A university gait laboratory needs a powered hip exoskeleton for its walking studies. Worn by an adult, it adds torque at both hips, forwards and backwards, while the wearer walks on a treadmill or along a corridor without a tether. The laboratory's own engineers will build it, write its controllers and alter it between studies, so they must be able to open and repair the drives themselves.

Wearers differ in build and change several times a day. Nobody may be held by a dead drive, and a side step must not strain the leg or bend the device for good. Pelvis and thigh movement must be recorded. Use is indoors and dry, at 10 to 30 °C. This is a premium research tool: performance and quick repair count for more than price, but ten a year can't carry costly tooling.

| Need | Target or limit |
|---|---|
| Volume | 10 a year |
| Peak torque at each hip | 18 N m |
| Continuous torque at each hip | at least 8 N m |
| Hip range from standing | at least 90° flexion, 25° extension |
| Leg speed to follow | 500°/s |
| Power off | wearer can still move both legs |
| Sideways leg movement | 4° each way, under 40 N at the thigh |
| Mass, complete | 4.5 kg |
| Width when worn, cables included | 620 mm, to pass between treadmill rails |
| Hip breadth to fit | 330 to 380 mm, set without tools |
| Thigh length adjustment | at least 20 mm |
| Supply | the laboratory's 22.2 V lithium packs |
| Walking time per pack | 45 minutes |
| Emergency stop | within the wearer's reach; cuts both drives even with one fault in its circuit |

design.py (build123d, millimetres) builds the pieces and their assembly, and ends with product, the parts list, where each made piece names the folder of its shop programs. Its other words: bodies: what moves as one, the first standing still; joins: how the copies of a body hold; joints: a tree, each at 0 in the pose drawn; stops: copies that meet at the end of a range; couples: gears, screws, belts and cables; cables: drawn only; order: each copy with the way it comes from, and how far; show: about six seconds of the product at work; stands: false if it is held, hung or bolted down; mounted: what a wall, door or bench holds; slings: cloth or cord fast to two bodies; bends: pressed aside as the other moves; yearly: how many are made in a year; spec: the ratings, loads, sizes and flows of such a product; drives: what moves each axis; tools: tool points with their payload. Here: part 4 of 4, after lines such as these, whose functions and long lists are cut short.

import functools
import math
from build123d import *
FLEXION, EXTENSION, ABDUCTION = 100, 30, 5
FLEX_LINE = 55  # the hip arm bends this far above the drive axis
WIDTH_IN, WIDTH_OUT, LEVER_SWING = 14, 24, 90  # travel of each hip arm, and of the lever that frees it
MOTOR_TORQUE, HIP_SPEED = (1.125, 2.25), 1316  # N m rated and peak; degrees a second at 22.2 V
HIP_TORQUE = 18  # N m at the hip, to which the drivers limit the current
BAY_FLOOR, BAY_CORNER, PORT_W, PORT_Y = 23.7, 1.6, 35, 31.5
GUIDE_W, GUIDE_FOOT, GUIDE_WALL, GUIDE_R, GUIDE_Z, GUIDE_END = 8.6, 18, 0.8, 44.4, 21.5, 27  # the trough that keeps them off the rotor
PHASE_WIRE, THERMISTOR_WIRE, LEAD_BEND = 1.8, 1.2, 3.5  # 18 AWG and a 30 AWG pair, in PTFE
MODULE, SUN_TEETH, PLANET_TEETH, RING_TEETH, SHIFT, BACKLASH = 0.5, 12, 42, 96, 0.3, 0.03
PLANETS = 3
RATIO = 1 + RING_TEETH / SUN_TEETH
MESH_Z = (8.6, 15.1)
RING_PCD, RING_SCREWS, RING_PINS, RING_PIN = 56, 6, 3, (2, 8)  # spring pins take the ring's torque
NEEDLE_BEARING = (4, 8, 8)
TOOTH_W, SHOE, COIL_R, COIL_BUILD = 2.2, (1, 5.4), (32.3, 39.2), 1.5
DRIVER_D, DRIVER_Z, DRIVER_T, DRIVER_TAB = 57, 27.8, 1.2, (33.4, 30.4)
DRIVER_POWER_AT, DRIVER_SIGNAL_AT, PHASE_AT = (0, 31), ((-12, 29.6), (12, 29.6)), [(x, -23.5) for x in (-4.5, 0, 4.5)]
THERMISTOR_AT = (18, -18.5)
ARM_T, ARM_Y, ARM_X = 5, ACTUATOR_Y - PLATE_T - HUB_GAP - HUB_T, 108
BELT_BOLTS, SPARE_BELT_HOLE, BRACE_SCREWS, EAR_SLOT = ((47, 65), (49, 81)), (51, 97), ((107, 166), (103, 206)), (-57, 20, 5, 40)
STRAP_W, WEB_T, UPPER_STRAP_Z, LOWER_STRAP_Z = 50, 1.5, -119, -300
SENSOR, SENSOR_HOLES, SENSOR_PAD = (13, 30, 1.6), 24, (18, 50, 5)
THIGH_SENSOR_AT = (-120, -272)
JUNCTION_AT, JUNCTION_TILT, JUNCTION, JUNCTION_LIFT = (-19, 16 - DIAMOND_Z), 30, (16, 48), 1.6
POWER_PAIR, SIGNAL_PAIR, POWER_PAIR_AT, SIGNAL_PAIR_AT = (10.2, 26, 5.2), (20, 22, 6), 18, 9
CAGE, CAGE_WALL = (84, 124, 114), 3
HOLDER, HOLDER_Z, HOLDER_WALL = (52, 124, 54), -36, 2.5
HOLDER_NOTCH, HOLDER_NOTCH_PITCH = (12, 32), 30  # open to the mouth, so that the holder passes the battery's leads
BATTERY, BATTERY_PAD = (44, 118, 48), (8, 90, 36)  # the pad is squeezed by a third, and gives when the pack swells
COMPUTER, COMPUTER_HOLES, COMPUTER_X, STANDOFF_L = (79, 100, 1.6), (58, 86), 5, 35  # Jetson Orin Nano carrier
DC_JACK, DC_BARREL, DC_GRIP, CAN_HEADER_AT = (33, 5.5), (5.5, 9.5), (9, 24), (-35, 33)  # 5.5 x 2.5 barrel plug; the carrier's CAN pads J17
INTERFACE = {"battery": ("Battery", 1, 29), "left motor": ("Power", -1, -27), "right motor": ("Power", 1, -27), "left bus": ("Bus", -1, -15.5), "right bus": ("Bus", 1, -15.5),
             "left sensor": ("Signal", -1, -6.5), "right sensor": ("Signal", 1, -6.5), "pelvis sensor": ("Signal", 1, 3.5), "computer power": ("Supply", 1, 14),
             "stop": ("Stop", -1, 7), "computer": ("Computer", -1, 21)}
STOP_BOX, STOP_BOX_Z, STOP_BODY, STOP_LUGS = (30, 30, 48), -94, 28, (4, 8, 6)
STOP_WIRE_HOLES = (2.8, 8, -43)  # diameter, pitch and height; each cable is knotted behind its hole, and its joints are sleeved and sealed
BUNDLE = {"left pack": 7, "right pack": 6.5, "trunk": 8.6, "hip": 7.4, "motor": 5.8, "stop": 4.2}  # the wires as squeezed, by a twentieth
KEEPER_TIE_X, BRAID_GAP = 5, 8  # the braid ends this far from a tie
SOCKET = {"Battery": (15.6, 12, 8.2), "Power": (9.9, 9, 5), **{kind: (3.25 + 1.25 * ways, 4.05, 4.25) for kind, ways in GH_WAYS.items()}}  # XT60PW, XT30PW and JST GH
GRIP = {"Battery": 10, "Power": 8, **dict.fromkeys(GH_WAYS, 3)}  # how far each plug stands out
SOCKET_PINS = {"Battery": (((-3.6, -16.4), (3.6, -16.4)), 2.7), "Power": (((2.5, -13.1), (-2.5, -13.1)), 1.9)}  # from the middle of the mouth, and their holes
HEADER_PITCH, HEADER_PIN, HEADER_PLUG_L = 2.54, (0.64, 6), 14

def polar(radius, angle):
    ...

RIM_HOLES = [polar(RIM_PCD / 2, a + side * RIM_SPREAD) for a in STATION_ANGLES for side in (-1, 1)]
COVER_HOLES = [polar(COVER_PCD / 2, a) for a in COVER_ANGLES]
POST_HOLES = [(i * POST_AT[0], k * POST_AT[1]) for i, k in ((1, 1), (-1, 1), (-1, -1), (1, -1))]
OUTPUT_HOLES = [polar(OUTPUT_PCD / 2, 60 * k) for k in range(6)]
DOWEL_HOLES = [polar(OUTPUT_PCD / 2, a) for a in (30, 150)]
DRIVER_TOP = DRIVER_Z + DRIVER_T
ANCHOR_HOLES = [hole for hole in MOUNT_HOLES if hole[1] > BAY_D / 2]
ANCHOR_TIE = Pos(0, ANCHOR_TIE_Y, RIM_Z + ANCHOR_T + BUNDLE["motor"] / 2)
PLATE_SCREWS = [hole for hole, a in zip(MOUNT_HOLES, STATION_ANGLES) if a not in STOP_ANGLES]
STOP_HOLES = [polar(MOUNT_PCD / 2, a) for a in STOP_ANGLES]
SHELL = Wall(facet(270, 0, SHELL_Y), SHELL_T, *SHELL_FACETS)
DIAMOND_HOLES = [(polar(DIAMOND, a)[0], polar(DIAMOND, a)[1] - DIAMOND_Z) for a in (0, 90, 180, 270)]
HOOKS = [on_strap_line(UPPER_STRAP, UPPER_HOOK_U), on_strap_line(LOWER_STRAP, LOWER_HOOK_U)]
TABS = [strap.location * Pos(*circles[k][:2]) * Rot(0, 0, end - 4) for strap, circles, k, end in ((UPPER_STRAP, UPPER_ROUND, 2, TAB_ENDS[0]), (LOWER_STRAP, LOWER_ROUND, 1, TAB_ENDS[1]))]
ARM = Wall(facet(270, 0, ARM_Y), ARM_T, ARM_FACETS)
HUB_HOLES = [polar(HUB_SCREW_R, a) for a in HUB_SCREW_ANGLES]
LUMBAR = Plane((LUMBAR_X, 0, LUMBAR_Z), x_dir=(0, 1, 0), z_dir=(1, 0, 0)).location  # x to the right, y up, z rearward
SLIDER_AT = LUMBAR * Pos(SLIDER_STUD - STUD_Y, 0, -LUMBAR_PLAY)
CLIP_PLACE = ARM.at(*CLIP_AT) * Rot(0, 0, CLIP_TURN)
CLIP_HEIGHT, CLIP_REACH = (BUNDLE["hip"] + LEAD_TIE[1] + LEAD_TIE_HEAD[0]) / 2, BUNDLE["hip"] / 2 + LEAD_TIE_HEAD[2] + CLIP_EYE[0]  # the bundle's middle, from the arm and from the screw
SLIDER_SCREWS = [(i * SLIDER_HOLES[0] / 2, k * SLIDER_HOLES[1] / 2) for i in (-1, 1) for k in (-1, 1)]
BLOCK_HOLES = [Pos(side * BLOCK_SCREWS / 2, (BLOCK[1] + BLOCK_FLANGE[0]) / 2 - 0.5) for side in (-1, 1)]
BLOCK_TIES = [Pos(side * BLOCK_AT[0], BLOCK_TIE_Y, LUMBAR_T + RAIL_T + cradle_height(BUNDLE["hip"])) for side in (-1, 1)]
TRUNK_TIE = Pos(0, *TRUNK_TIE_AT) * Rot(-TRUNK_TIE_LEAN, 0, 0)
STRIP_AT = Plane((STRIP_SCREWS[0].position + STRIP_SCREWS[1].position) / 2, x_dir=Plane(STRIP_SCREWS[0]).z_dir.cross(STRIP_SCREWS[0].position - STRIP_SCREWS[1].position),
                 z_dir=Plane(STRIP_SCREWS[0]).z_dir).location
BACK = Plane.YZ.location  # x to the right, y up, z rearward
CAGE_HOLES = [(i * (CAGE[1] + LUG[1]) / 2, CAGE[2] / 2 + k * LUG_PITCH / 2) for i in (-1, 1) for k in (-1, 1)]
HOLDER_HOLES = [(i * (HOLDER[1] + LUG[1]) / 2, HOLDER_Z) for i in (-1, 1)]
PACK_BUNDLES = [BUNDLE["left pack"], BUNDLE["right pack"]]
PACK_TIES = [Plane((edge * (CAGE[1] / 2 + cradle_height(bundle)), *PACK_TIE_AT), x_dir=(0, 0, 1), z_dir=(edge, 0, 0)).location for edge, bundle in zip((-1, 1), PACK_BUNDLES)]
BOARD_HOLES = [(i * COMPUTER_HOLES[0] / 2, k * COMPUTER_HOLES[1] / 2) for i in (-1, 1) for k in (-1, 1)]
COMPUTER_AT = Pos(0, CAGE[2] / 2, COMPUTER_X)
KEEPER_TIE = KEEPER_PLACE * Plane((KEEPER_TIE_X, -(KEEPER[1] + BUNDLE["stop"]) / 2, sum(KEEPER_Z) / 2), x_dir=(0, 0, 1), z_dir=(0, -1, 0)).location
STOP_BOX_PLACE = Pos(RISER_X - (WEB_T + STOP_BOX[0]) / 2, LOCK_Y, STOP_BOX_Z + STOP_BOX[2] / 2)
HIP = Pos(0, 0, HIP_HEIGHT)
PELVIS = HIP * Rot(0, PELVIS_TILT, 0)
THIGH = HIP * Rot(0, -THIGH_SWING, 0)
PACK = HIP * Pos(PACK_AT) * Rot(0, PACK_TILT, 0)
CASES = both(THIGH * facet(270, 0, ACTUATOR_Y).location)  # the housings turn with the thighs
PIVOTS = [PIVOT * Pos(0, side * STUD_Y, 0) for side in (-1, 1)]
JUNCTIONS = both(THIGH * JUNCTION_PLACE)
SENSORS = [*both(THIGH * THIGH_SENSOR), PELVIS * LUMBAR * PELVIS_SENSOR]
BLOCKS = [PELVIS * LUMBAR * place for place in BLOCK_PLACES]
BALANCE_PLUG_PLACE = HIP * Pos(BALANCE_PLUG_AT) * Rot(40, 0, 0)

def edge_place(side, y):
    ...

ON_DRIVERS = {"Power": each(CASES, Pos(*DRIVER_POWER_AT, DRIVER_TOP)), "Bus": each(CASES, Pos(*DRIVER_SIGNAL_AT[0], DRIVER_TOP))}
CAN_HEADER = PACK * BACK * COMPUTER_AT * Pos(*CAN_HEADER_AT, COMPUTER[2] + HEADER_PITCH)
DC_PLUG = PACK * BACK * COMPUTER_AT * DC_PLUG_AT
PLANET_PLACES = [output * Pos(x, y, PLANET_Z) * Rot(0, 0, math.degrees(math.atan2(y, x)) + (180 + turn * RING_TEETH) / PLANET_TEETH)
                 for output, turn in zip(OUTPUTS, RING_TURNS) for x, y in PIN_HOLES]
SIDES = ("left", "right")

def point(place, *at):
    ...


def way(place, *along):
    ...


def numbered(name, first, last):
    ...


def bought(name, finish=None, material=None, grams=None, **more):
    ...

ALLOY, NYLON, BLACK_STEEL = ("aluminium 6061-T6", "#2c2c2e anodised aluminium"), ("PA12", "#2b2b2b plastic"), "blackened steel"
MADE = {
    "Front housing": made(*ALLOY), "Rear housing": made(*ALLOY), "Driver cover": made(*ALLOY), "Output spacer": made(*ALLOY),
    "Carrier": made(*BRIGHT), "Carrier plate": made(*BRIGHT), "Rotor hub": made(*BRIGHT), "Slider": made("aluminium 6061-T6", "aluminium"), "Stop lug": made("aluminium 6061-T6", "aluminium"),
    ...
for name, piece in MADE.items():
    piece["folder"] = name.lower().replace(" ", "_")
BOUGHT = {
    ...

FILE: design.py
    # Screws in tapped metal, and the levers' studs once their tension is set, take removable threadlocker
    **{name: bought(size, BLACK_STEEL) for name, size in {
        "Rim screw": "ISO10642 M2x6", "Ring screw": "ISO10642 M2x6", "Driver screw": "ISO4762 M2x5", "Cover screw": "ISO4762 M2x5", "Carrier screw": "ISO10642 M2.5x8", "Plate screw": "ISO7380 M3x6",
        "Stop screw": "ISO4762 M3x10", "Shell screw": "ISO7380 M3x16", "Shell washer": "ISO7089 M3", "Shell nut": "ISO10511 M3", "Output screw": "ISO7380 M4x30", "Hub screw": "ISO7380 M4x12",
        "Output washer": "ISO7089 M4", "Slider screw": "ISO7380 M5x12", "Brace screw": "ISO4762 M4x8", "Anchor screw": "ISO7380 M3x6",
        "Belt screw": "ISO7380 M4x16", "Belt washer": "ISO7089 M4", "Belt nut": "ISO10511 M4", "Clip screw": "ISO7380 M4x16", "Clip nut": "ISO10511 M4",
        "Block screw": "ISO4762 M3x8", "Cage screw": "ISO4762 M3x8", "Holder screw": "ISO4762 M3x8", "Board screw": "ISO4762 M2.5x6", "Sensor screw": "TAPPING 2.2x6.5"}.items()},
    **{name: bought(size) for name, size in {
        "Hub insert": "INSERT M4x6", "Block insert": "INSERT M3x4", "Cage insert": "INSERT M3x4", "Holder insert": "INSERT M3x4", "Computer insert": "INSERT M2.5x4"}.items()},
}

# Copies on each side; the left ones are numbered first
EACH_SIDE = {"Slider screw": len(SLIDER_SCREWS), "Hub insert": len(HUB_HOLES), "Hub screw": len(HUB_HOLES), "Output screw": len(OUTPUT_HOLES), "Rim screw": len(RIM_HOLES),
             "Driver screw": len(POST_HOLES), "Cover screw": len(COVER_HOLES), "Plate screw": len(PLATE_SCREWS), "Ring screw": RING_SCREWS, "Arm dowel": len(DOWEL_HOLES),
             **dict.fromkeys(("Shell screw", "Shell washer", "Shell nut"), len(DIAMOND_HOLES)), "Stop screw": len(STOP_HOLES), "Output washer": len(OUTPUT_HOLES), "Ring pin": RING_PINS,
             "Anchor screw": len(ANCHOR_HOLES),
             **dict.fromkeys(("Carrier screw", "Planet pin", "Front shim", "Rear shim", "Planet", "Needle cup", "Needles"), PLANETS),
             **dict.fromkeys(("Sensor screw", "Strap loop", "Strap tab", "Hook tape", "Bumper", "Brace screw", "Brace nut", "Belt screw", "Belt washer", "Belt nut", "Block insert", "Block screw"), 2)}
HANDED = ("hip arm", "hub", "thigh shell", "liner", "waist brace", "pelvis belt", "hip strap", "shoulder strap", "pack tie")


def on_side(k, *names):
    found = []
    for name in names:
        count = EACH_SIDE.get(name, 1)
        found += [f"{SIDES[k].title()} {name}-1"] if name in HANDED else numbered(name, k * count + 1, (k + 1) * count)
    return found


def put(names, direction=None, travel=40, **more):
    return {"put": [names] if isinstance(names, str) else names, **({"from": direction, "travel": travel} if direction else {}), **more}


def group(name, steps, direction, travel):
    return [{"group": name, "steps": steps}, put("@" + name, direction, travel)]


def beside(k, vector):
    """A point or a direction of the left side, on side k."""
    return [vector[0], -vector[1] if k else vector[1], vector[2]]


REARWARD, FORWARD = way(PELVIS, 1, 0, 0), way(PELVIS, -1, 0, 0)
OFF_PACK, INTO_PACK = way(PACK, 1, 0, 0), way(PACK, -1, 0, 0)
bodies, joins, joints, stops, couples, drives, order = {"frame": ["Lumbar mount-1"]}, [], [], [], [], [], [put("Lumbar mount-1")]
for k, side in enumerate(SIDES):
    c = functools.partial(on_side, k)
    one = lambda name: c(name)[0]
    out, inward, across = way(CASES[k], 0, 0, 1), way(CASES[k], 0, 0, -1), [0, 1, 0]
    bodies[f"{side} arm"] = c("Slider", "Slider screw", "Lever stud", "Lever washer", "hip arm", "waist brace", "Brace backing", "Brace strip", "Brace screw", "Brace nut",
                              "pelvis belt", "Belt screw", "Belt washer", "Belt nut", "hip strap", "Hip pad", "Waist pad", "Cable clip", "Clip screw", "Clip nut")
    bodies[f"{side} lever"] = c("Cam lever")
    bodies[f"{side} carrier"] = c("hub", "Hub insert", "Hub screw", "Bumper", "Arm dowel", "Output spacer", "Output washer", "Output screw", "Carrier", "Carrier plate", "Carrier screw",
                                  "Planet pin", "Front shim", "Rear shim", "Needles", "Front bearing outer", "Output bearing inner", "Output bearing balls")
    bodies[f"{side} thigh"] = c("Front housing", "Ring gear", "Ring screw", "Stator core", "Stator windings", "Rear housing", "Rim screw", "Driver board", "Driver screw", "Driver cover", "Cover screw",
                                "Power socket", "Power plug", "Bus socket", "Bus plug", "Service socket", "Output bearing outer", "Rear bearing outer", "Rotor spring", "Thigh plate", "Plate screw",
                                "Stop lug", "Stop screw", "thigh shell", "Shell screw", "Shell washer", "Shell nut", "liner", "Strap loop", "Upper thigh strap", "Lower thigh strap", "Strap tab",
                                "Hook tape", "Ring pin", "Lead guide", "Gap pad", "Sensor junction", "Upper cable tie", "Lower cable tie", "Inertial sensor", "Sensor screw",
                                "Lead anchor", "Anchor screw", "Anchor tie")
    bodies[f"{side} rotor"] = c("Sun", "Rotor hub", "Rotor magnet ring", "Encoder magnet", "Front bearing inner", "Rear bearing inner")
    joints += [
        {"name": f"{side} width", "type": "slide", "on": "frame", "moves": f"{side} arm", "at": beside(k, point(PELVIS * SLIDER_AT)), "axis": out, "range": [-WIDTH_IN, WIDTH_OUT],
         "after": {f"{side} clamp": LEVER_SWING}, "holds_by": [one("Lever washer"), "Lumbar mount-1"]},
        {"name": f"{side} clamp", "type": "hinge", "on": f"{side} arm", "moves": f"{side} lever", "at": point(PIVOTS[k]), "axis": across, "range": [0, LEVER_SWING],
         "holds_by": c("Cam lever", "Lever washer")},
        {"name": f"{side} abduction", "type": "hinge", "on": f"{side} arm", "moves": f"{side} carrier", "at": beside(k, point(PELVIS, 0, ARM_T / 2 - ARM_Y, FLEX_LINE)),
         "axis": REARWARD if k else FORWARD, "range": [-ABDUCTION, ABDUCTION], "flexes": one("hip arm")},
        {"name": f"{side} hip", "type": "hinge", "on": f"{side} carrier", "moves": f"{side} thigh", "at": point(CASES[k]), "axis": across, "range": [-EXTENSION, FLEXION]},
        {"name": f"{side} rotor", "type": "hinge", "on": f"{side} carrier", "moves": f"{side} rotor", "at": point(CASES[k], 0, 0, MESH_Z[1]), "axis": across}]
    stops += [{"joint": f"{side} width", "at": at, "between": [one("Slider"), "Lumbar mount-1"]} for at in (-WIDTH_IN, WIDTH_OUT)]
    stops += [{"joint": f"{side} clamp", "at": at, "between": c("Cam lever", "Lever stud")} for at in (0, LEVER_SWING)]
    planets = []
    for n, (planet, cup, needles, pin) in enumerate(zip(c("Planet"), c("Needle cup"), c("Needles"), c("Planet pin"))):
        name = f"{side} planet {n + 1}"
        bodies[name] = [planet, cup]
        joints.append({"name": name, "type": "hinge", "on": f"{side} carrier", "moves": name, "at": point(PLANET_PLACES[k * PLANETS + n], 0, 0, NEEDLE_BEARING[2] / 2), "axis": across})
        couples.append({"follows": name, "drive": f"{side} hip", "ratio": RING_TEETH / PLANET_TEETH, "between": [planet, one("Ring gear")]})
        joins += [[cup, planet, "press"], [pin, one("Carrier"), "press"]]
        planets += group(name, [put(planet), put([cup, needles], inward, 12)], out, 15)
    couples.append({"follows": f"{side} rotor", "drive": f"{side} planet 1", "ratio": -PLANET_TEETH / SUN_TEETH, "between": c("Sun", "Planet")[:2]})
    drives.append({"joint": f"{side} hip", "by": c("Stator core", "Rotor magnet ring"), "rated": MOTOR_TORQUE[0] * RATIO, "peak": MOTOR_TORQUE[1] * RATIO, "speed": HIP_SPEED, "brake": False})
    joins += [[one(a), one(b), how] for a, b, how in (
        ("Stator core", "Front housing", "glue"), ("Sun", "Rotor hub", "press"), ("Rotor magnet ring", "Rotor hub", "glue"), ("Encoder magnet", "Rotor hub", "glue"),
        ("Lead guide", "Front housing", "glue"), ("Gap pad", "Driver cover", "glue"), ("Front bearing outer", "Carrier", "press"),
        ("Output bearing outer", "Front housing", "press"), ("Output bearing inner", "Carrier", "press"),  # push fits between shoulders; their retaining compound, and the stator's, is the medium-strength kind for joints that must come apart
        ("Rear bearing inner", "Rotor hub", "press"), ("Front bearing inner", "Sun", "press"),  # push fits against their shoulders
        ("Power socket", "Driver board", "solder"), ("Bus socket", "Driver board", "solder"), ("Service socket", "Driver board", "solder"),
        ("Power plug", "Power socket", "press"), ("Bus plug", "Bus socket", "press"),  # plugs hold by their sprung contacts, the signal plugs by a latch too
        ("Power coupling", "Connector block", "glue"), ("Signal coupling", "Connector block", "glue"),  # only the upper half of each pair is glued; the lower unplugs
        ("Hip pad", "hip arm", "glue"), ("Waist pad", "hip arm", "glue"), ("liner", "thigh shell", "glue"))]
    joins += [[copy, one("Output spacer"), "press"] for copy in c("Arm dowel")] + [[copy, one("Front housing"), "press"] for copy in c("Ring pin")]
    joins += [[copy, one("hub"), "glue"] for copy in c("Bumper")]
    joins += [[one("Anchor tie"), one("Lead anchor"), "tie"], [one("Block tie"), "Lumbar mount-1", "tie"], [one("pack tie"), "Cage-1", "tie"]]
    # Each loop is dropped over its hook and pulled under the lip; each strap is doubled round its bar and closed by pressing the hook tape onto its pile
    for strap, loop, tab, tape, tie in zip(c("Upper thigh strap", "Lower thigh strap"), c("Strap loop"), c("Strap tab"), c("Hook tape"), c("Upper cable tie", "Lower cable tie")):
        joins += [[strap, loop, "sew"], [tab, strap, "sew"], [strap, one("thigh shell"), "linked"], [loop, one("thigh shell"), "linked"], [tie, one("Sensor junction"), "tie"],
                  [tie, one("thigh shell"), "tie"], [tape, tab, "sew"]]
    joins += [[one("shoulder strap"), "Back panel-1", "sew"], [one("shoulder strap"), one("Ladder lock"), "tie"], [one("Riser"), one("Ladder lock"), "sew"],
              [one("Belt keeper"), "Chest belt-1", "sew"]]
    joins += [[copy, one("hub"), "press"] for copy in c("Hub insert")]  # all inserts are knurled and melted in

    off_sensor = way(SENSORS[k], 0, 0, 1)
    actuator = [
        put(c("Front housing")), put(c("Output bearing inner", "Output bearing outer", "Output bearing balls"), out, 30),
        *group(f"{side} carrier", [
            put(c("Carrier")), put(c("Front bearing inner", "Front bearing outer"), out, 20), put(c("Planet pin"), out, 30), put(c("Front shim"), out, 15), *planets,
            put(c("Rear shim"), out, 10), put(c("Carrier plate"), out, 10), put(c("Carrier screw"), out, 12)], out, 35),
        put(c("Stator core", "Stator windings"), out, 25), put(c("Ring gear"), out, 25), put(c("Ring pin"), out, 15), put(c("Ring screw"), out, 15),
        *group(f"{side} rotor", [put(c("Rotor hub")), put(c("Sun"), inward, 15), put(c("Rotor magnet ring"), inward, 15), put(c("Encoder magnet"), out, 10),
                                 put(c("Rear bearing inner", "Rear bearing outer"), out, 10)], out, 30),
        put(c("Lead guide"), out, 25),
        *group(f"{side} rear housing", [put(c("Rear housing")), put(c("Rotor spring"), inward, 10)], out, 15), put(c("Rim screw"), out, 20),  # grease keeps the washer in its seat
        *group(f"{side} driver", [put(c("Driver board")), put(c("Power socket", "Bus socket", "Service socket"), out, 10)], out, 15),
        put(c("Driver screw"), out, 15), *group(f"{side} cover", [put(c("Driver cover")), put(c("Gap pad"), inward, 10)], out, 10), put(c("Cover screw"), out, 10),
        put(c("Thigh plate"), inward, 15), put(c("Plate screw"), inward, 15), put(c("Stop lug"), inward, 10), put(c("Stop screw"), inward, 15),
        *group(f"{side} spacer", [put(c("Output spacer")), put(c("Arm dowel"), inward, 15)], inward, 15)]
    shell = [
        put(c("thigh shell")), put(c("liner"), beside(k, way(THIGH, 1, 1, 0)), 60), put(c("Inertial sensor"), off_sensor, 15), put(c("Sensor screw"), off_sensor, 15)]
    order += group(f"{side} leg", [
        put(c("hip arm")), *group(f"{side} hub", [put(c("hub")), put(c("Hub insert"), inward, 10), put(c("Bumper"), out, 15)], out, 20), put(c("Hub screw"), inward, 15),
        put(c("Slider"), REARWARD, 15), put(c("Slider screw"), FORWARD, 15), *group(f"{side} actuator", actuator, out, 30), put(c("Output washer"), inward, 10),
        put(c("Output screw"), inward, 35), put(c("Hip pad"), inward, 15), *group(f"{side} shell", shell, inward, 20), put(c("Shell washer"), inward, 10), put(c("Shell screw"), inward, 20), put(c("Shell nut"), out, 10)], FORWARD, 40)
    order += [put(c("Lever washer"), REARWARD, 15), put(c("Cam lever", "Lever stud"), REARWARD, 40), put(c("Block insert"), REARWARD, 10),
              *group(f"{side} block", [put(c("Connector block")), put(c("Power coupling", "Signal coupling"), way(PELVIS, 0, 0, 1), 30)], REARWARD, 20), put(c("Block screw"), REARWARD, 30),
              put(c("Power plug", "Bus plug"), way(CASES[k], 0, 1, 0), 20), put(c("Lead anchor"), way(CASES[k], 0, 1, 0), 20), put(c("Anchor screw"), out, 15),
              put(c("Sensor junction"), out, 20), put(c("Upper cable tie", "Lower cable tie", "Anchor tie", "Block tie"), in_place="tied")]
    for strap, loop, tab, tape, hook, cap in zip(c("Upper thigh strap", "Lower thigh strap"), c("Strap loop"), c("Strap tab"), c("Hook tape"), HOOKS, TABS):
        slack = [4 * v for v in beside(k, way(THIGH * hook, -1, 0, 0))]
        order += [put(loop, path=[slack, [a + 15 * b for a, b in zip(slack, beside(k, way(THIGH * hook, 0, 0, 1)))]]), put(strap, in_place="threaded"),
                  *[put(layer, beside(k, way(THIGH * cap, *polar(1, 40), 0)), 8) for layer in (tape, tab)]]

order += [put("Inertial sensor-3", REARWARD, 15), put(numbered("Sensor screw", 5, 6), REARWARD, 15), put("Lumbar pad-1", FORWARD, 30)]
for k in (1, 0):
    c = functools.partial(on_side, k)
    off_corner, behind_corner = (beside(k, way(PELVIS * STRIP_AT, 0, 0, sign)) for sign in (1, -1))
    order += [put(c("pelvis belt"), in_place="threaded"), put(c("hip strap"), in_place="threaded")]
    for screw_copy, washer_copy, nut_copy, at in zip(c("Belt screw"), c("Belt washer"), c("Belt nut"), BELT_BOLTS):
        off_arm, behind_arm = (beside(k, way(PELVIS * ARM.at(*at), 0, 0, sign)) for sign in (1, -1))
        order += [put(screw_copy, behind_arm, 20), put(washer_copy, off_arm, 10), put(nut_copy, off_arm, 10)]
    order += [put(c("Cable clip"), off_corner, 10), put(c("Clip screw"), behind_corner, 20), put(c("Clip nut"), off_corner, 10)]
    order += [put(c("Brace backing"), off_corner, 10), put(c("waist brace"), in_place="opened"), *[put("Brace tab-1", way(PELVIS, -1, 1, 0), 10)] * k,
              put(c("Brace nut"), behind_corner, 15), put(c("Brace strip"), off_corner, 10), put(c("Brace screw"), off_corner, 15), put(c("Waist pad"), behind_corner, 15)]

BUCKLES = [[f"Buckle socket-{n}", f"Buckle plug-{n}"] for n in (1, 2)]
bodies["right arm"] += BUCKLES[0] + ["Brace tab-1"]
bodies["left arm"] += BUCKLES[1]
ON_BOARD = [(f"{socket} socket-{n}", f"{socket} plug-{n}", edge) for socket in SOCKET
            for n, edge in enumerate([edge for kind, edge, _ in INTERFACE.values() if kind == socket], len(ON_DRIVERS.get(socket, [])) + 1)]
INSERTS = {"Block": len(BLOCKS) * len(BLOCK_HOLES), "Computer": len(BOARD_HOLES), "Cage": len(CAGE_HOLES), "Holder": len(HOLDER_HOLES)}
for socket, plug, _ in ON_BOARD:
    joins += [[socket, "Interface board-1", "solder"], [plug, socket, "press"]]
# Pelvis belt and hip strap are sewn to the buckles' sockets, and threaded through the plugs' ladders, which pinch them under load and let them be drawn tight; so are the shoulder straps in their locks
# The chest belt runs free round both halves of its buckle, and through the risers
# The hip straps' sewn eyes are captive in the slots of the arms' ears
joins += [["Lumbar pad-1", "Lumbar mount-1", "glue"], ["Battery pad-1", "Back plate-1", "glue"],
          ["Back pad-1", "Back plate-1", "glue"], ["Back panel-1", "Back pad-1", "glue"],  # two rows of stitches through all three carry the pack
          ["Harness wings-1", "Back panel-1", "sew"], ["Chest belt-1", "Harness wings-1", "sew"], ["Brace tab-1", "Right waist brace-1", "sew"],
          ["Right pelvis belt-1", "Buckle socket-1", "sew"], ["Left pelvis belt-1", "Buckle plug-1", "tie"], ["Left hip strap-1", "Buckle socket-2", "sew"],
          ["Right hip strap-1", "Buckle plug-2", "tie"], ["Chest belt-1", "Chest buckle socket-1", "linked"], ["Chest belt-1", "Chest buckle plug-1", "linked"],
          ["Trunk tie-1", "Lumbar mount-1", "tie"], ["Keeper tie-1", "Belt keeper-1", "tie"],
          ["Stop box-1", "Riser-1", "sew"], ["CAN header-1", "Computer-1", "solder"], ["CAN plug-1", "CAN header-1", "press"], ["DC plug-1", "Computer-1", "press"]]
joins += [[copy, host, "press"] for name, host in (("Block", "Lumbar mount-1"), ("Cage", "Back plate-1"), ("Holder", "Back plate-1"), ("Computer", "Back plate-1"))
          for copy in numbered(f"{name} insert", 1, INSERTS[name])]
UPWARD, DOWNWARD = way(PACK, 0, 0, 1), way(PACK, 0, 0, -1)
order += [put(pair, FORWARD, 20) for pair in BUCKLES]
order += group("backpack", [
    put("Back plate-1"), put([copy for name in ("Computer", "Cage", "Holder") for copy in numbered(f"{name} insert", 1, INSERTS[name])], OFF_PACK, 10),
    put("Back pad-1", INTO_PACK, 20), put("Back panel-1", INTO_PACK, 20), put("Harness wings-1", INTO_PACK, 20), put(["Chest buckle socket-1", "Chest buckle plug-1"], INTO_PACK, 20),
    put(numbered("Belt keeper", 1, 2) + numbered("Ladder lock", 1, 2), UPWARD, 60), put("Chest belt-1", in_place="threaded"), put(numbered("Riser", 1, 2), in_place="threaded"),
    put(["Left shoulder strap-1", "Right shoulder strap-1"], in_place="threaded"),
    *group("stop button", [put("Stop box-1"), put(["Stop button-1", "Stop button head-1"], UPWARD, 40), put("Stop button nut-1", DOWNWARD, 45)],
           INTO_PACK, 20),
    *group("computer", [put("Computer-1"), put("CAN header-1", OFF_PACK, 10)], OFF_PACK, 20), put("CAN plug-1", OFF_PACK, 10), put(numbered("Standoff", 1, 4), OFF_PACK, 40),
    *group("interface", [put("Interface board-1"), put([socket for socket, _, _ in ON_BOARD], OFF_PACK, 10)], OFF_PACK, 10), put(numbered("Board screw", 1, 4), OFF_PACK, 10),
    put("Cage-1", OFF_PACK, 60), put(numbered("Cage screw", 1, 4), OFF_PACK, 15), *[put([plug for _, plug, at in ON_BOARD if at == edge], [0, edge, 0], 40) for edge in (-1, 1)],
    put("DC plug-1", [0, 1, 0], 30), put(["Left pack tie-1", "Right pack tie-1", "Keeper tie-1"], in_place="tied"), put("Battery pad-1", OFF_PACK, 20)], UPWARD, 100)
order += [put("Trunk tie-1", in_place="tied"), put("Battery-1", OFF_PACK, 20), put("Balance plug-1", [0, 1, 0], 30), put("Battery holder-1", OFF_PACK, 60), put(numbered("Holder screw", 1, len(HOLDER_HOLES)), OFF_PACK, 15)]


# Supply: a 6S pack, 22.2 V and 99 A, feeds the interface board over 14 AWG, an XT60 plug and a 30 A fuse; that plug is the main disconnect, and the pack is charged off the wearer.
#   A 220 uF electrolytic and a 26 V suppressor behind the fuse keep the surge at plugging in under 30 V.
#   Motor rail, 22.2 V, 27 A: two high-side switches in series, each held on at about 20 mA through a transistor of the computer's and its own contact of the stop button, over its own two-core cable.
#   An I2C expander works those transistors, and reads both contacts and the rail behind each switch. After plugging in, the button must be pressed once, and at every press both contacts must read open.
#   Before each start, with both switches off both rails must be dead, and with the first alone on the motor rail must stay dead; otherwise no drive is enabled.
#   The second switch then fills the rail through 11 ohms before it closes. The drivers wake disabled, and wait for the computer's command.
#   Each branch, 13 A: a 15 A fuse, XT30 plugs and a 16 AWG pair to the driver.
#   Computer rail, 12 V, 1.3 A: the interface board's step-down converter, ahead of the stop switches, to the DC jack. 3.3 V, 0.1 A: a regulator behind it, for CAN and the sensors.
#   Each motor, 11 A rated and 22 A peak in its 18 AWG phase leads: three MOSFET half bridges on its driver board, commanded over the bus cable (CAN, from the computer's header J17).
#   Each driver lowers the current by its two thermistors, one among the MOSFETs and one in the winding.
#   Each encoder: a 14-bit chip under the driver board, facing the rotor's magnet. The three inertial sensors: I2C from the 40-pin header, through the interface board's multiplexer.
def cable(d, finish, *stations):
    """Through stations (body, point) or (body, point, direction); where no direction is given it is that of an arc through the neighbours."""
    points = [Vector(s[1]) for s in stations]
    through = []
    for n, (body, at, *direction) in enumerate(stations):
        if not direction:
            before, after = points[n] - points[n - 1], points[n + 1] - points[n]
            direction = [before / before.length ** 2 + after / after.length ** 2]
        through.append([body, [round(c, 2) for c in at], [round(c, 3) for c in Vector(direction[0]).normalized()]])
    return {"d": d, "finish": finish, "through": through}


def stations(body, place, *points):
    """Points (x, y, z) or (x, y, z, direction) in a place's coordinates."""
    return [(body, point(place, *p[:3]), *(way(place, *d) for d in p[3:])) for p in points]


def backward(run):
    return [(body, at, *([-c for c in d] for d in direction)) for body, at, *direction in reversed(run)]


def across_to(k, run):
    return [(body, *(beside(k, v) for v in vectors)) for body, *vectors in run]


def from_board(name, aside=0.0):
    """Out of a plug of the interface board."""
    kind, *place = INTERFACE[name]
    return stations("frame", edge_place(*place), (aside, GRIP[kind], SOCKET[kind][2] / 2, (0, 1, 0)))


def in_tie(body, place, bundle, d, lane, along, at=(0,)):
    """Straight through a tie, at these places along its y; lane is the wire's place round the bundle, in degrees, or None in its middle."""
    across, out = (0, 0) if lane is None else polar((bundle - d) / 2, lane)
    return stations(body, place, *[(across, y, out, (0, along, 0)) for y in at])


def down_the_pack(name, d, aside, lane):
    """From a plug out of the cage's side window, through the tie, and down beside the battery."""
    _, edge, along = INTERFACE[name]
    level, (across, out) = CAGE[2] / 2 + along - edge * aside, polar(2.4, lane)
    tied = in_tie("frame", PACK * BACK * PACK_TIES[edge > 0], PACK_BUNDLES[edge > 0], d, lane, edge)
    bow = stations("frame", PACK * BACK, (edge * (CAGE[1] / 2 + 6 + out), level - 16, 36 + across)) if level > 40 else []
    return from_board(name, aside) + bow + tied + stations("frame", PACK * BACK, (edge * (CAGE[1] / 2 + 9 + out), HOLDER_Z, 20 + across))


BATTERY_WIRE, POWER_WIRE, SIGNAL_WIRE, SENSOR_CABLE, SENSOR_LEAD, SENSOR_SLEEVE, SENSOR_WIRE, BRAID, TRUNK = 3.5, 3, 2.2, 4.5, 3.5, 5, 1, 12, 15
POLES = ((-2.5, "#c8352a rubber"), (2.5, "black rubber"))
SENSOR_COLOURS = ("#d8c860 rubber", "#c8352a rubber", "black rubber", "white rubber")
TRUNK_RUN = (stations("frame", HIP, (184, -16, 286, (1, -0.2, 0.1)), (226, -30, 282), (257, -45, 238), (232, -29, 192))
             + stations("frame", PELVIS * LUMBAR * TRUNK_TIE, (0, -BRAID_GAP, 0, (0, 1, 0))))
BATTERY_RUN = stations("frame", HIP, (183, 82, 343, (-0.1, 1, 0.25)), (178, 121, 382), (186, 128, 444), (201, 119, 483), (214, 96, 495), (218, 72, 485, (0, -0.85, -0.5)))
cables = [cable(TRUNK, "black fabric", *TRUNK_RUN), cable(BRAID, "black fabric", *BATTERY_RUN),
          cable(3, "#c8352a rubber", *stations("frame", PACK * BACK, (BATTERY[1] / 2, HOLDER_Z + HOLDER_NOTCH_PITCH / 2, 25, (1, 0, 0))), *stations("frame", BALANCE_PLUG_PLACE, (0, 0, 0, (0, 0, -1))))]


def through_trunk(name, d, aside, pack_lane, trunk_lane):
    edge = INTERFACE[name][1]
    return (down_the_pack(name, d, aside, pack_lane) + stations("frame", PACK * BACK, (edge * 52, -82, 12), (edge * 12 - 12, -105, 3)) + TRUNK_RUN[:-1]
            + in_tie("frame", PELVIS * LUMBAR * TRUNK_TIE, BUNDLE["trunk"], d, trunk_lane, 1, (-BRAID_GAP, 0)))


for k, side in enumerate(SIDES):
    sign, arm, carrier, thigh = 2 * k - 1, f"{side} arm", f"{side} carrier", f"{side} thigh"
    block_tie, clip = PELVIS * LUMBAR * BLOCK_TIES[0], PELVIS * CLIP_PLACE * Pos(0, 0, CLIP_HEIGHT)
    upper_braid = (stations("frame", block_tie, (0, -BRAID_GAP, 0, (0, -1, 0))) + stations("frame", PELVIS * LUMBAR, (-44, -52, 31)) + stations(arm, PELVIS, tuple(ARM.at(138, 99, 12).position))
                   + stations(arm, clip, (0, BRAID_GAP, 0, (0, -1, 0))))
    lower_braid = (stations(arm, clip, (0, -BRAID_GAP, 0, (0, -1, 0))) + stations(arm, PELVIS, tuple(ARM.at(58, 102, 14).position))
                   + stations(carrier, HIP, (50, -212, 74), (28, -239, 68, (-0.8, -0.6, 0))))
    cables += [cable(BRAID, "black fabric", *across_to(k, braid)) for braid in (upper_braid, lower_braid)]

    def coupled(name, d, finish, aside, pair, height, lanes, onward_d, *onward):
        """One wire from the interface board to its coupling, and one from there on; its lanes at the pack, at the trunk's end and along the arm."""
        power = INTERFACE[name][0] == "Power"
        top, bottom = stations("frame", BLOCKS[k], (aside, pair[1] / 2, height, (0, -1, 0)), (aside, -pair[1] / 2, height, (0, -1, 0)))
        arch = stations("frame", BLOCKS[k], (aside - sign * 11, 36 if power else 44, height + 3, (sign, 0, -0.35 if power else -0.7)))
        along_arm = (in_tie("frame", block_tie, BUNDLE["hip"], onward_d, lanes[2], -1, (0, -BRAID_GAP)) + upper_braid[1:-1]
                     + in_tie(arm, clip, BUNDLE["hip"], onward_d, lanes[2], -1, (BRAID_GAP, -BRAID_GAP)) + lower_braid[1:])
        return [cable(d, finish, *through_trunk(name, d, aside if power else 0, lanes[0], 90 + sign * (lanes[1] - 90)), *arch, top),
                cable(onward_d, finish, bottom, *across_to(k, along_arm), *onward)]

    for aside, finish in POLES:
        plug = (DRIVER_POWER_AT[0] + sign * aside, DRIVER_POWER_AT[1] + GRIP["Power"], DRIVER_TOP + SOCKET["Power"][2] / 2, (0, -1, 0))
        cables += coupled(f"{side} motor", POWER_WIRE, finish, aside, POWER_PAIR, POWER_PAIR_AT, (16 * aside, 10 * aside, 90 + 17 * sign * aside), POWER_WIRE,
                          *across_to(k, stations(carrier, HIP, (10, -249, 72 - aside / 2), (-6 + aside / 2, -243, 73 - aside / 2))),
                          *in_tie(thigh, CASES[k] * ANCHOR_TIE, BUNDLE["motor"], POWER_WIRE, 270 + 28 * sign * aside, -1), *stations(thigh, CASES[k], plug))
    plug = (DRIVER_SIGNAL_AT[0][0], DRIVER_SIGNAL_AT[0][1] + GRIP["Bus"], DRIVER_TOP + SOCKET["Bus"][2] / 2, (0, -1, 0))
    cables += coupled(f"{side} bus", SIGNAL_WIRE, "#d8c860 rubber", -4, SIGNAL_PAIR, SIGNAL_PAIR_AT, (108, 70, 195), SIGNAL_WIRE,
                      *across_to(k, stations(carrier, HIP, (10, -252, 70), (-7, -247, 70))),
                      *in_tie(thigh, CASES[k] * ANCHOR_TIE, BUNDLE["motor"], SIGNAL_WIRE, 90, -1), *stations(thigh, CASES[k], plug))
    over_cover = across_to(k, stations(carrier, HIP, (9, -249, 53), (1, -247, 24)) + stations(thigh, HIP, (8, -245, -2), (22, -244, -26), (30, -233, -52), (18, -216, -77)))
    cables += coupled(f"{side} sensor", SIGNAL_WIRE, "black rubber", 4, SIGNAL_PAIR, SIGNAL_PAIR_AT, (-108, -70, 290), SENSOR_CABLE,
                      *over_cover, *stations(thigh, JUNCTIONS[k], (0, JUNCTION[1] / 2, 0, (0, -1, 0))))
    # The sensor's lead ends in a shrunk sleeve, and its four wires go on alone
    down_shell = across_to(k, stations(thigh, THIGH, *[tuple(SHELL.at(*p).position) for p in ((-52, -171, 4), (-84, -196, 3))]))
    sleeved = across_to(k, stations(thigh, THIGH * SHELL.at(-98, -208, 4), (0, 0, 0, (-0.72, -0.7, 0))) + stations(thigh, THIGH * SHELL.at(-116, -232, 7), (0, 0, 0, (-0.4, -0.9, 0.15))))
    cables += [cable(SENSOR_LEAD, "black rubber", *stations(thigh, JUNCTIONS[k], (0, -JUNCTION[1] / 2, 0, (0, -1, 0))), *down_shell, *sleeved), cable(SENSOR_SLEEVE, "black rubber", *sleeved)]
    for n, colour in enumerate(SENSOR_COLOURS):
        lane = (n - 1.5) * SENSOR_WIRE
        cables.append(cable(SENSOR_WIRE, colour, sleeved[-1], *stations(thigh, SENSORS[k], (2 * lane, 24, 5 + n % 2), (lane, 7, SENSOR[2] + 1.5, (0, -1, 0)))))
    # The stator's leads pass under the rotor, then up and over it in the lead guide, and are soldered to the driver from above
    upright, level = -GUIDE_R - GUIDE_WALL - PHASE_WIRE / 2, GUIDE_Z + GUIDE_WALL + PHASE_WIRE / 2
    for n, (d, (x, y)) in enumerate([(PHASE_WIRE, at) for at in PHASE_AT] + [(THERMISTOR_WIRE, THERMISTOR_AT)]):
        lane = (n - 1.4) * PHASE_WIRE
        cables.append(cable(d, "black rubber", *stations(
            thigh, CASES[k], (lane, -COIL_R[0] - 3.5, 4.6, (0, -1, -0.4)), (lane, -42, 3.2, (0, -1, 0)), (lane, upright, 7.5, (0, 0, 1)), (lane, upright, level - LEAD_BEND, (0, 0, 1)),
            (lane, upright + LEAD_BEND, level, (0, 1, 0)), (lane, -GUIDE_END - 1, level, (0, 1, 0)), *[(x / 2, y - 3, BAY_FLOOR + 1.3)] * (d == THERMISTOR_WIRE), (x, y, DRIVER_Z, (0, 0, 1)))))

cables.append(cable(SIGNAL_WIRE, "black rubber", *through_trunk("pelvis sensor", SIGNAL_WIRE, 0, 180, None), *stations("frame", PELVIS * LUMBAR, (4, 65, 32), (7.2, 54, 22, (0, -1, 0)), (7.2, 28, 22, (0, -1, 0))),
                    *stations("frame", SENSORS[2], (0, 18, 7), (0, 7, SENSOR[2] + 2, (0, -1, -0.4)))))

for aside, finish in POLES:
    pole = math.copysign(1, aside)
    cables.append(cable(BATTERY_WIRE, finish, *stations("frame", PACK * BACK, (BATTERY[1] / 2, HOLDER_Z - HOLDER_NOTCH_PITCH / 2 + 2 * pole, 25, (1, 0, 0))), *BATTERY_RUN,
                        *backward(from_board("battery", pole * SOCKET_PINS["Battery"][0][0][0]))))
    hole, lug = pole * STOP_WIRE_HOLES[1] / 2, (0, pole * STOP_LUGS[1] / 2, -STOP_BODY - STOP_LUGS[2], (0, 0, 1))
    cables.append(cable(SIGNAL_WIRE, finish, *down_the_pack("stop", SIGNAL_WIRE, aside, 180 + 10 * aside), *stations("frame", PACK, (8, -92, -98), (-30, -130, -128 + aside / 2)),
        *in_tie("frame", PACK * KEEPER_TIE, BUNDLE["stop"], SIGNAL_WIRE, 90 + 90 * pole, 1), *stations("frame", PACK, (-200, -166, -134 + aside / 2), (-272, -128, -124)),
        *stations("frame", PACK * STOP_BOX_PLACE, (hole, -STOP_BOX[1] / 2 - 3, STOP_WIRE_HOLES[2], (0, 1, 0)), (hole, 4 - STOP_BOX[1] / 2, STOP_WIRE_HOLES[2], (0, 1, 0)), lug)))
ON_COMPUTER = functools.partial(stations, "frame", PACK * BACK * COMPUTER_AT)
cables += [cable(SIGNAL_WIRE, "#d8c860 rubber", *from_board("computer", -2), *ON_COMPUTER((-55, 16, 30), (4.5 - COMPUTER[0] / 2, 8, 10.6, (0, 0, -1)))),  # jumpers to the 40-pin header
           cable(SIGNAL_WIRE, "#d8c860 rubber", *from_board("computer", 2), *ON_COMPUTER((-55, 34, 36), (-44, 42, 30)), *stations("frame", CAN_HEADER, (0, 0, HEADER_PLUG_L, (0, 0, -1)))),
           cable(SIGNAL_WIRE, "#c8352a rubber", *from_board("computer power"), *ON_COMPUTER((68, 20, 34), (78, 29, 16)), *stations("frame", DC_PLUG, (0, 0, DC_GRIP[1], (0, 0, -1))))]

STRIDE = [{"left hip": a, "right hip": b} for a, b in ((35, -20), (-20, 35), (35, -20), (-20, 35))]
product = {
    "name": "Powered hip exoskeleton",
    "yearly": 10,
    "pieces": {**MADE, **BOUGHT},
    "bodies": bodies, "joins": joins, "joints": joints, "stops": stops, "couples": couples, "drives": drives,
    "tools": [{"on": on_side(k, "thigh shell")[0], "at": beside(k, point(THIGH * SHELL.at(THIGH_SENSOR_AT[0], LOWER_STRAP_Z))), "payload_kg": 0} for k in (0, 1)],  # the cuffs push; they carry nothing
    "slings": [[copy, "left arm", "right arm"] for copy in ("Left pelvis belt-1", "Right hip strap-1")],  # let out or drawn in when the width is set
    "bends": [on_side(k, "Hip pad", "hub") for k in (0, 1)],  # each pad bends with its arm, which lies between it and the hub
    "cables": cables,
    "order": order,
    "show": [*[{"move": step, "seconds": 0.8} for step in STRIDE],
             {"move": {"left hip": 85, "right hip": -10}, "seconds": 1}, {"move": {"left hip": -10, "right hip": 85}, "seconds": 1.2},
             {"move": {"left hip": 0, "right hip": 0, "left abduction": ABDUCTION, "right abduction": ABDUCTION}, "seconds": 0.9},
             {"move": {"left abduction": 0, "right abduction": 0}, "seconds": 0.5}],
    "stands": False,
    "mounted": ["Lumbar pad-1", "Back panel-1"],  # it is worn: the wearer's back and shoulders hold it
    "spec": {"grams": 4500, "volts": 22.2,
             "loads": [{"joint": f"{side} hip", "newton_metres": HIP_TORQUE} for side in SIDES]},
}
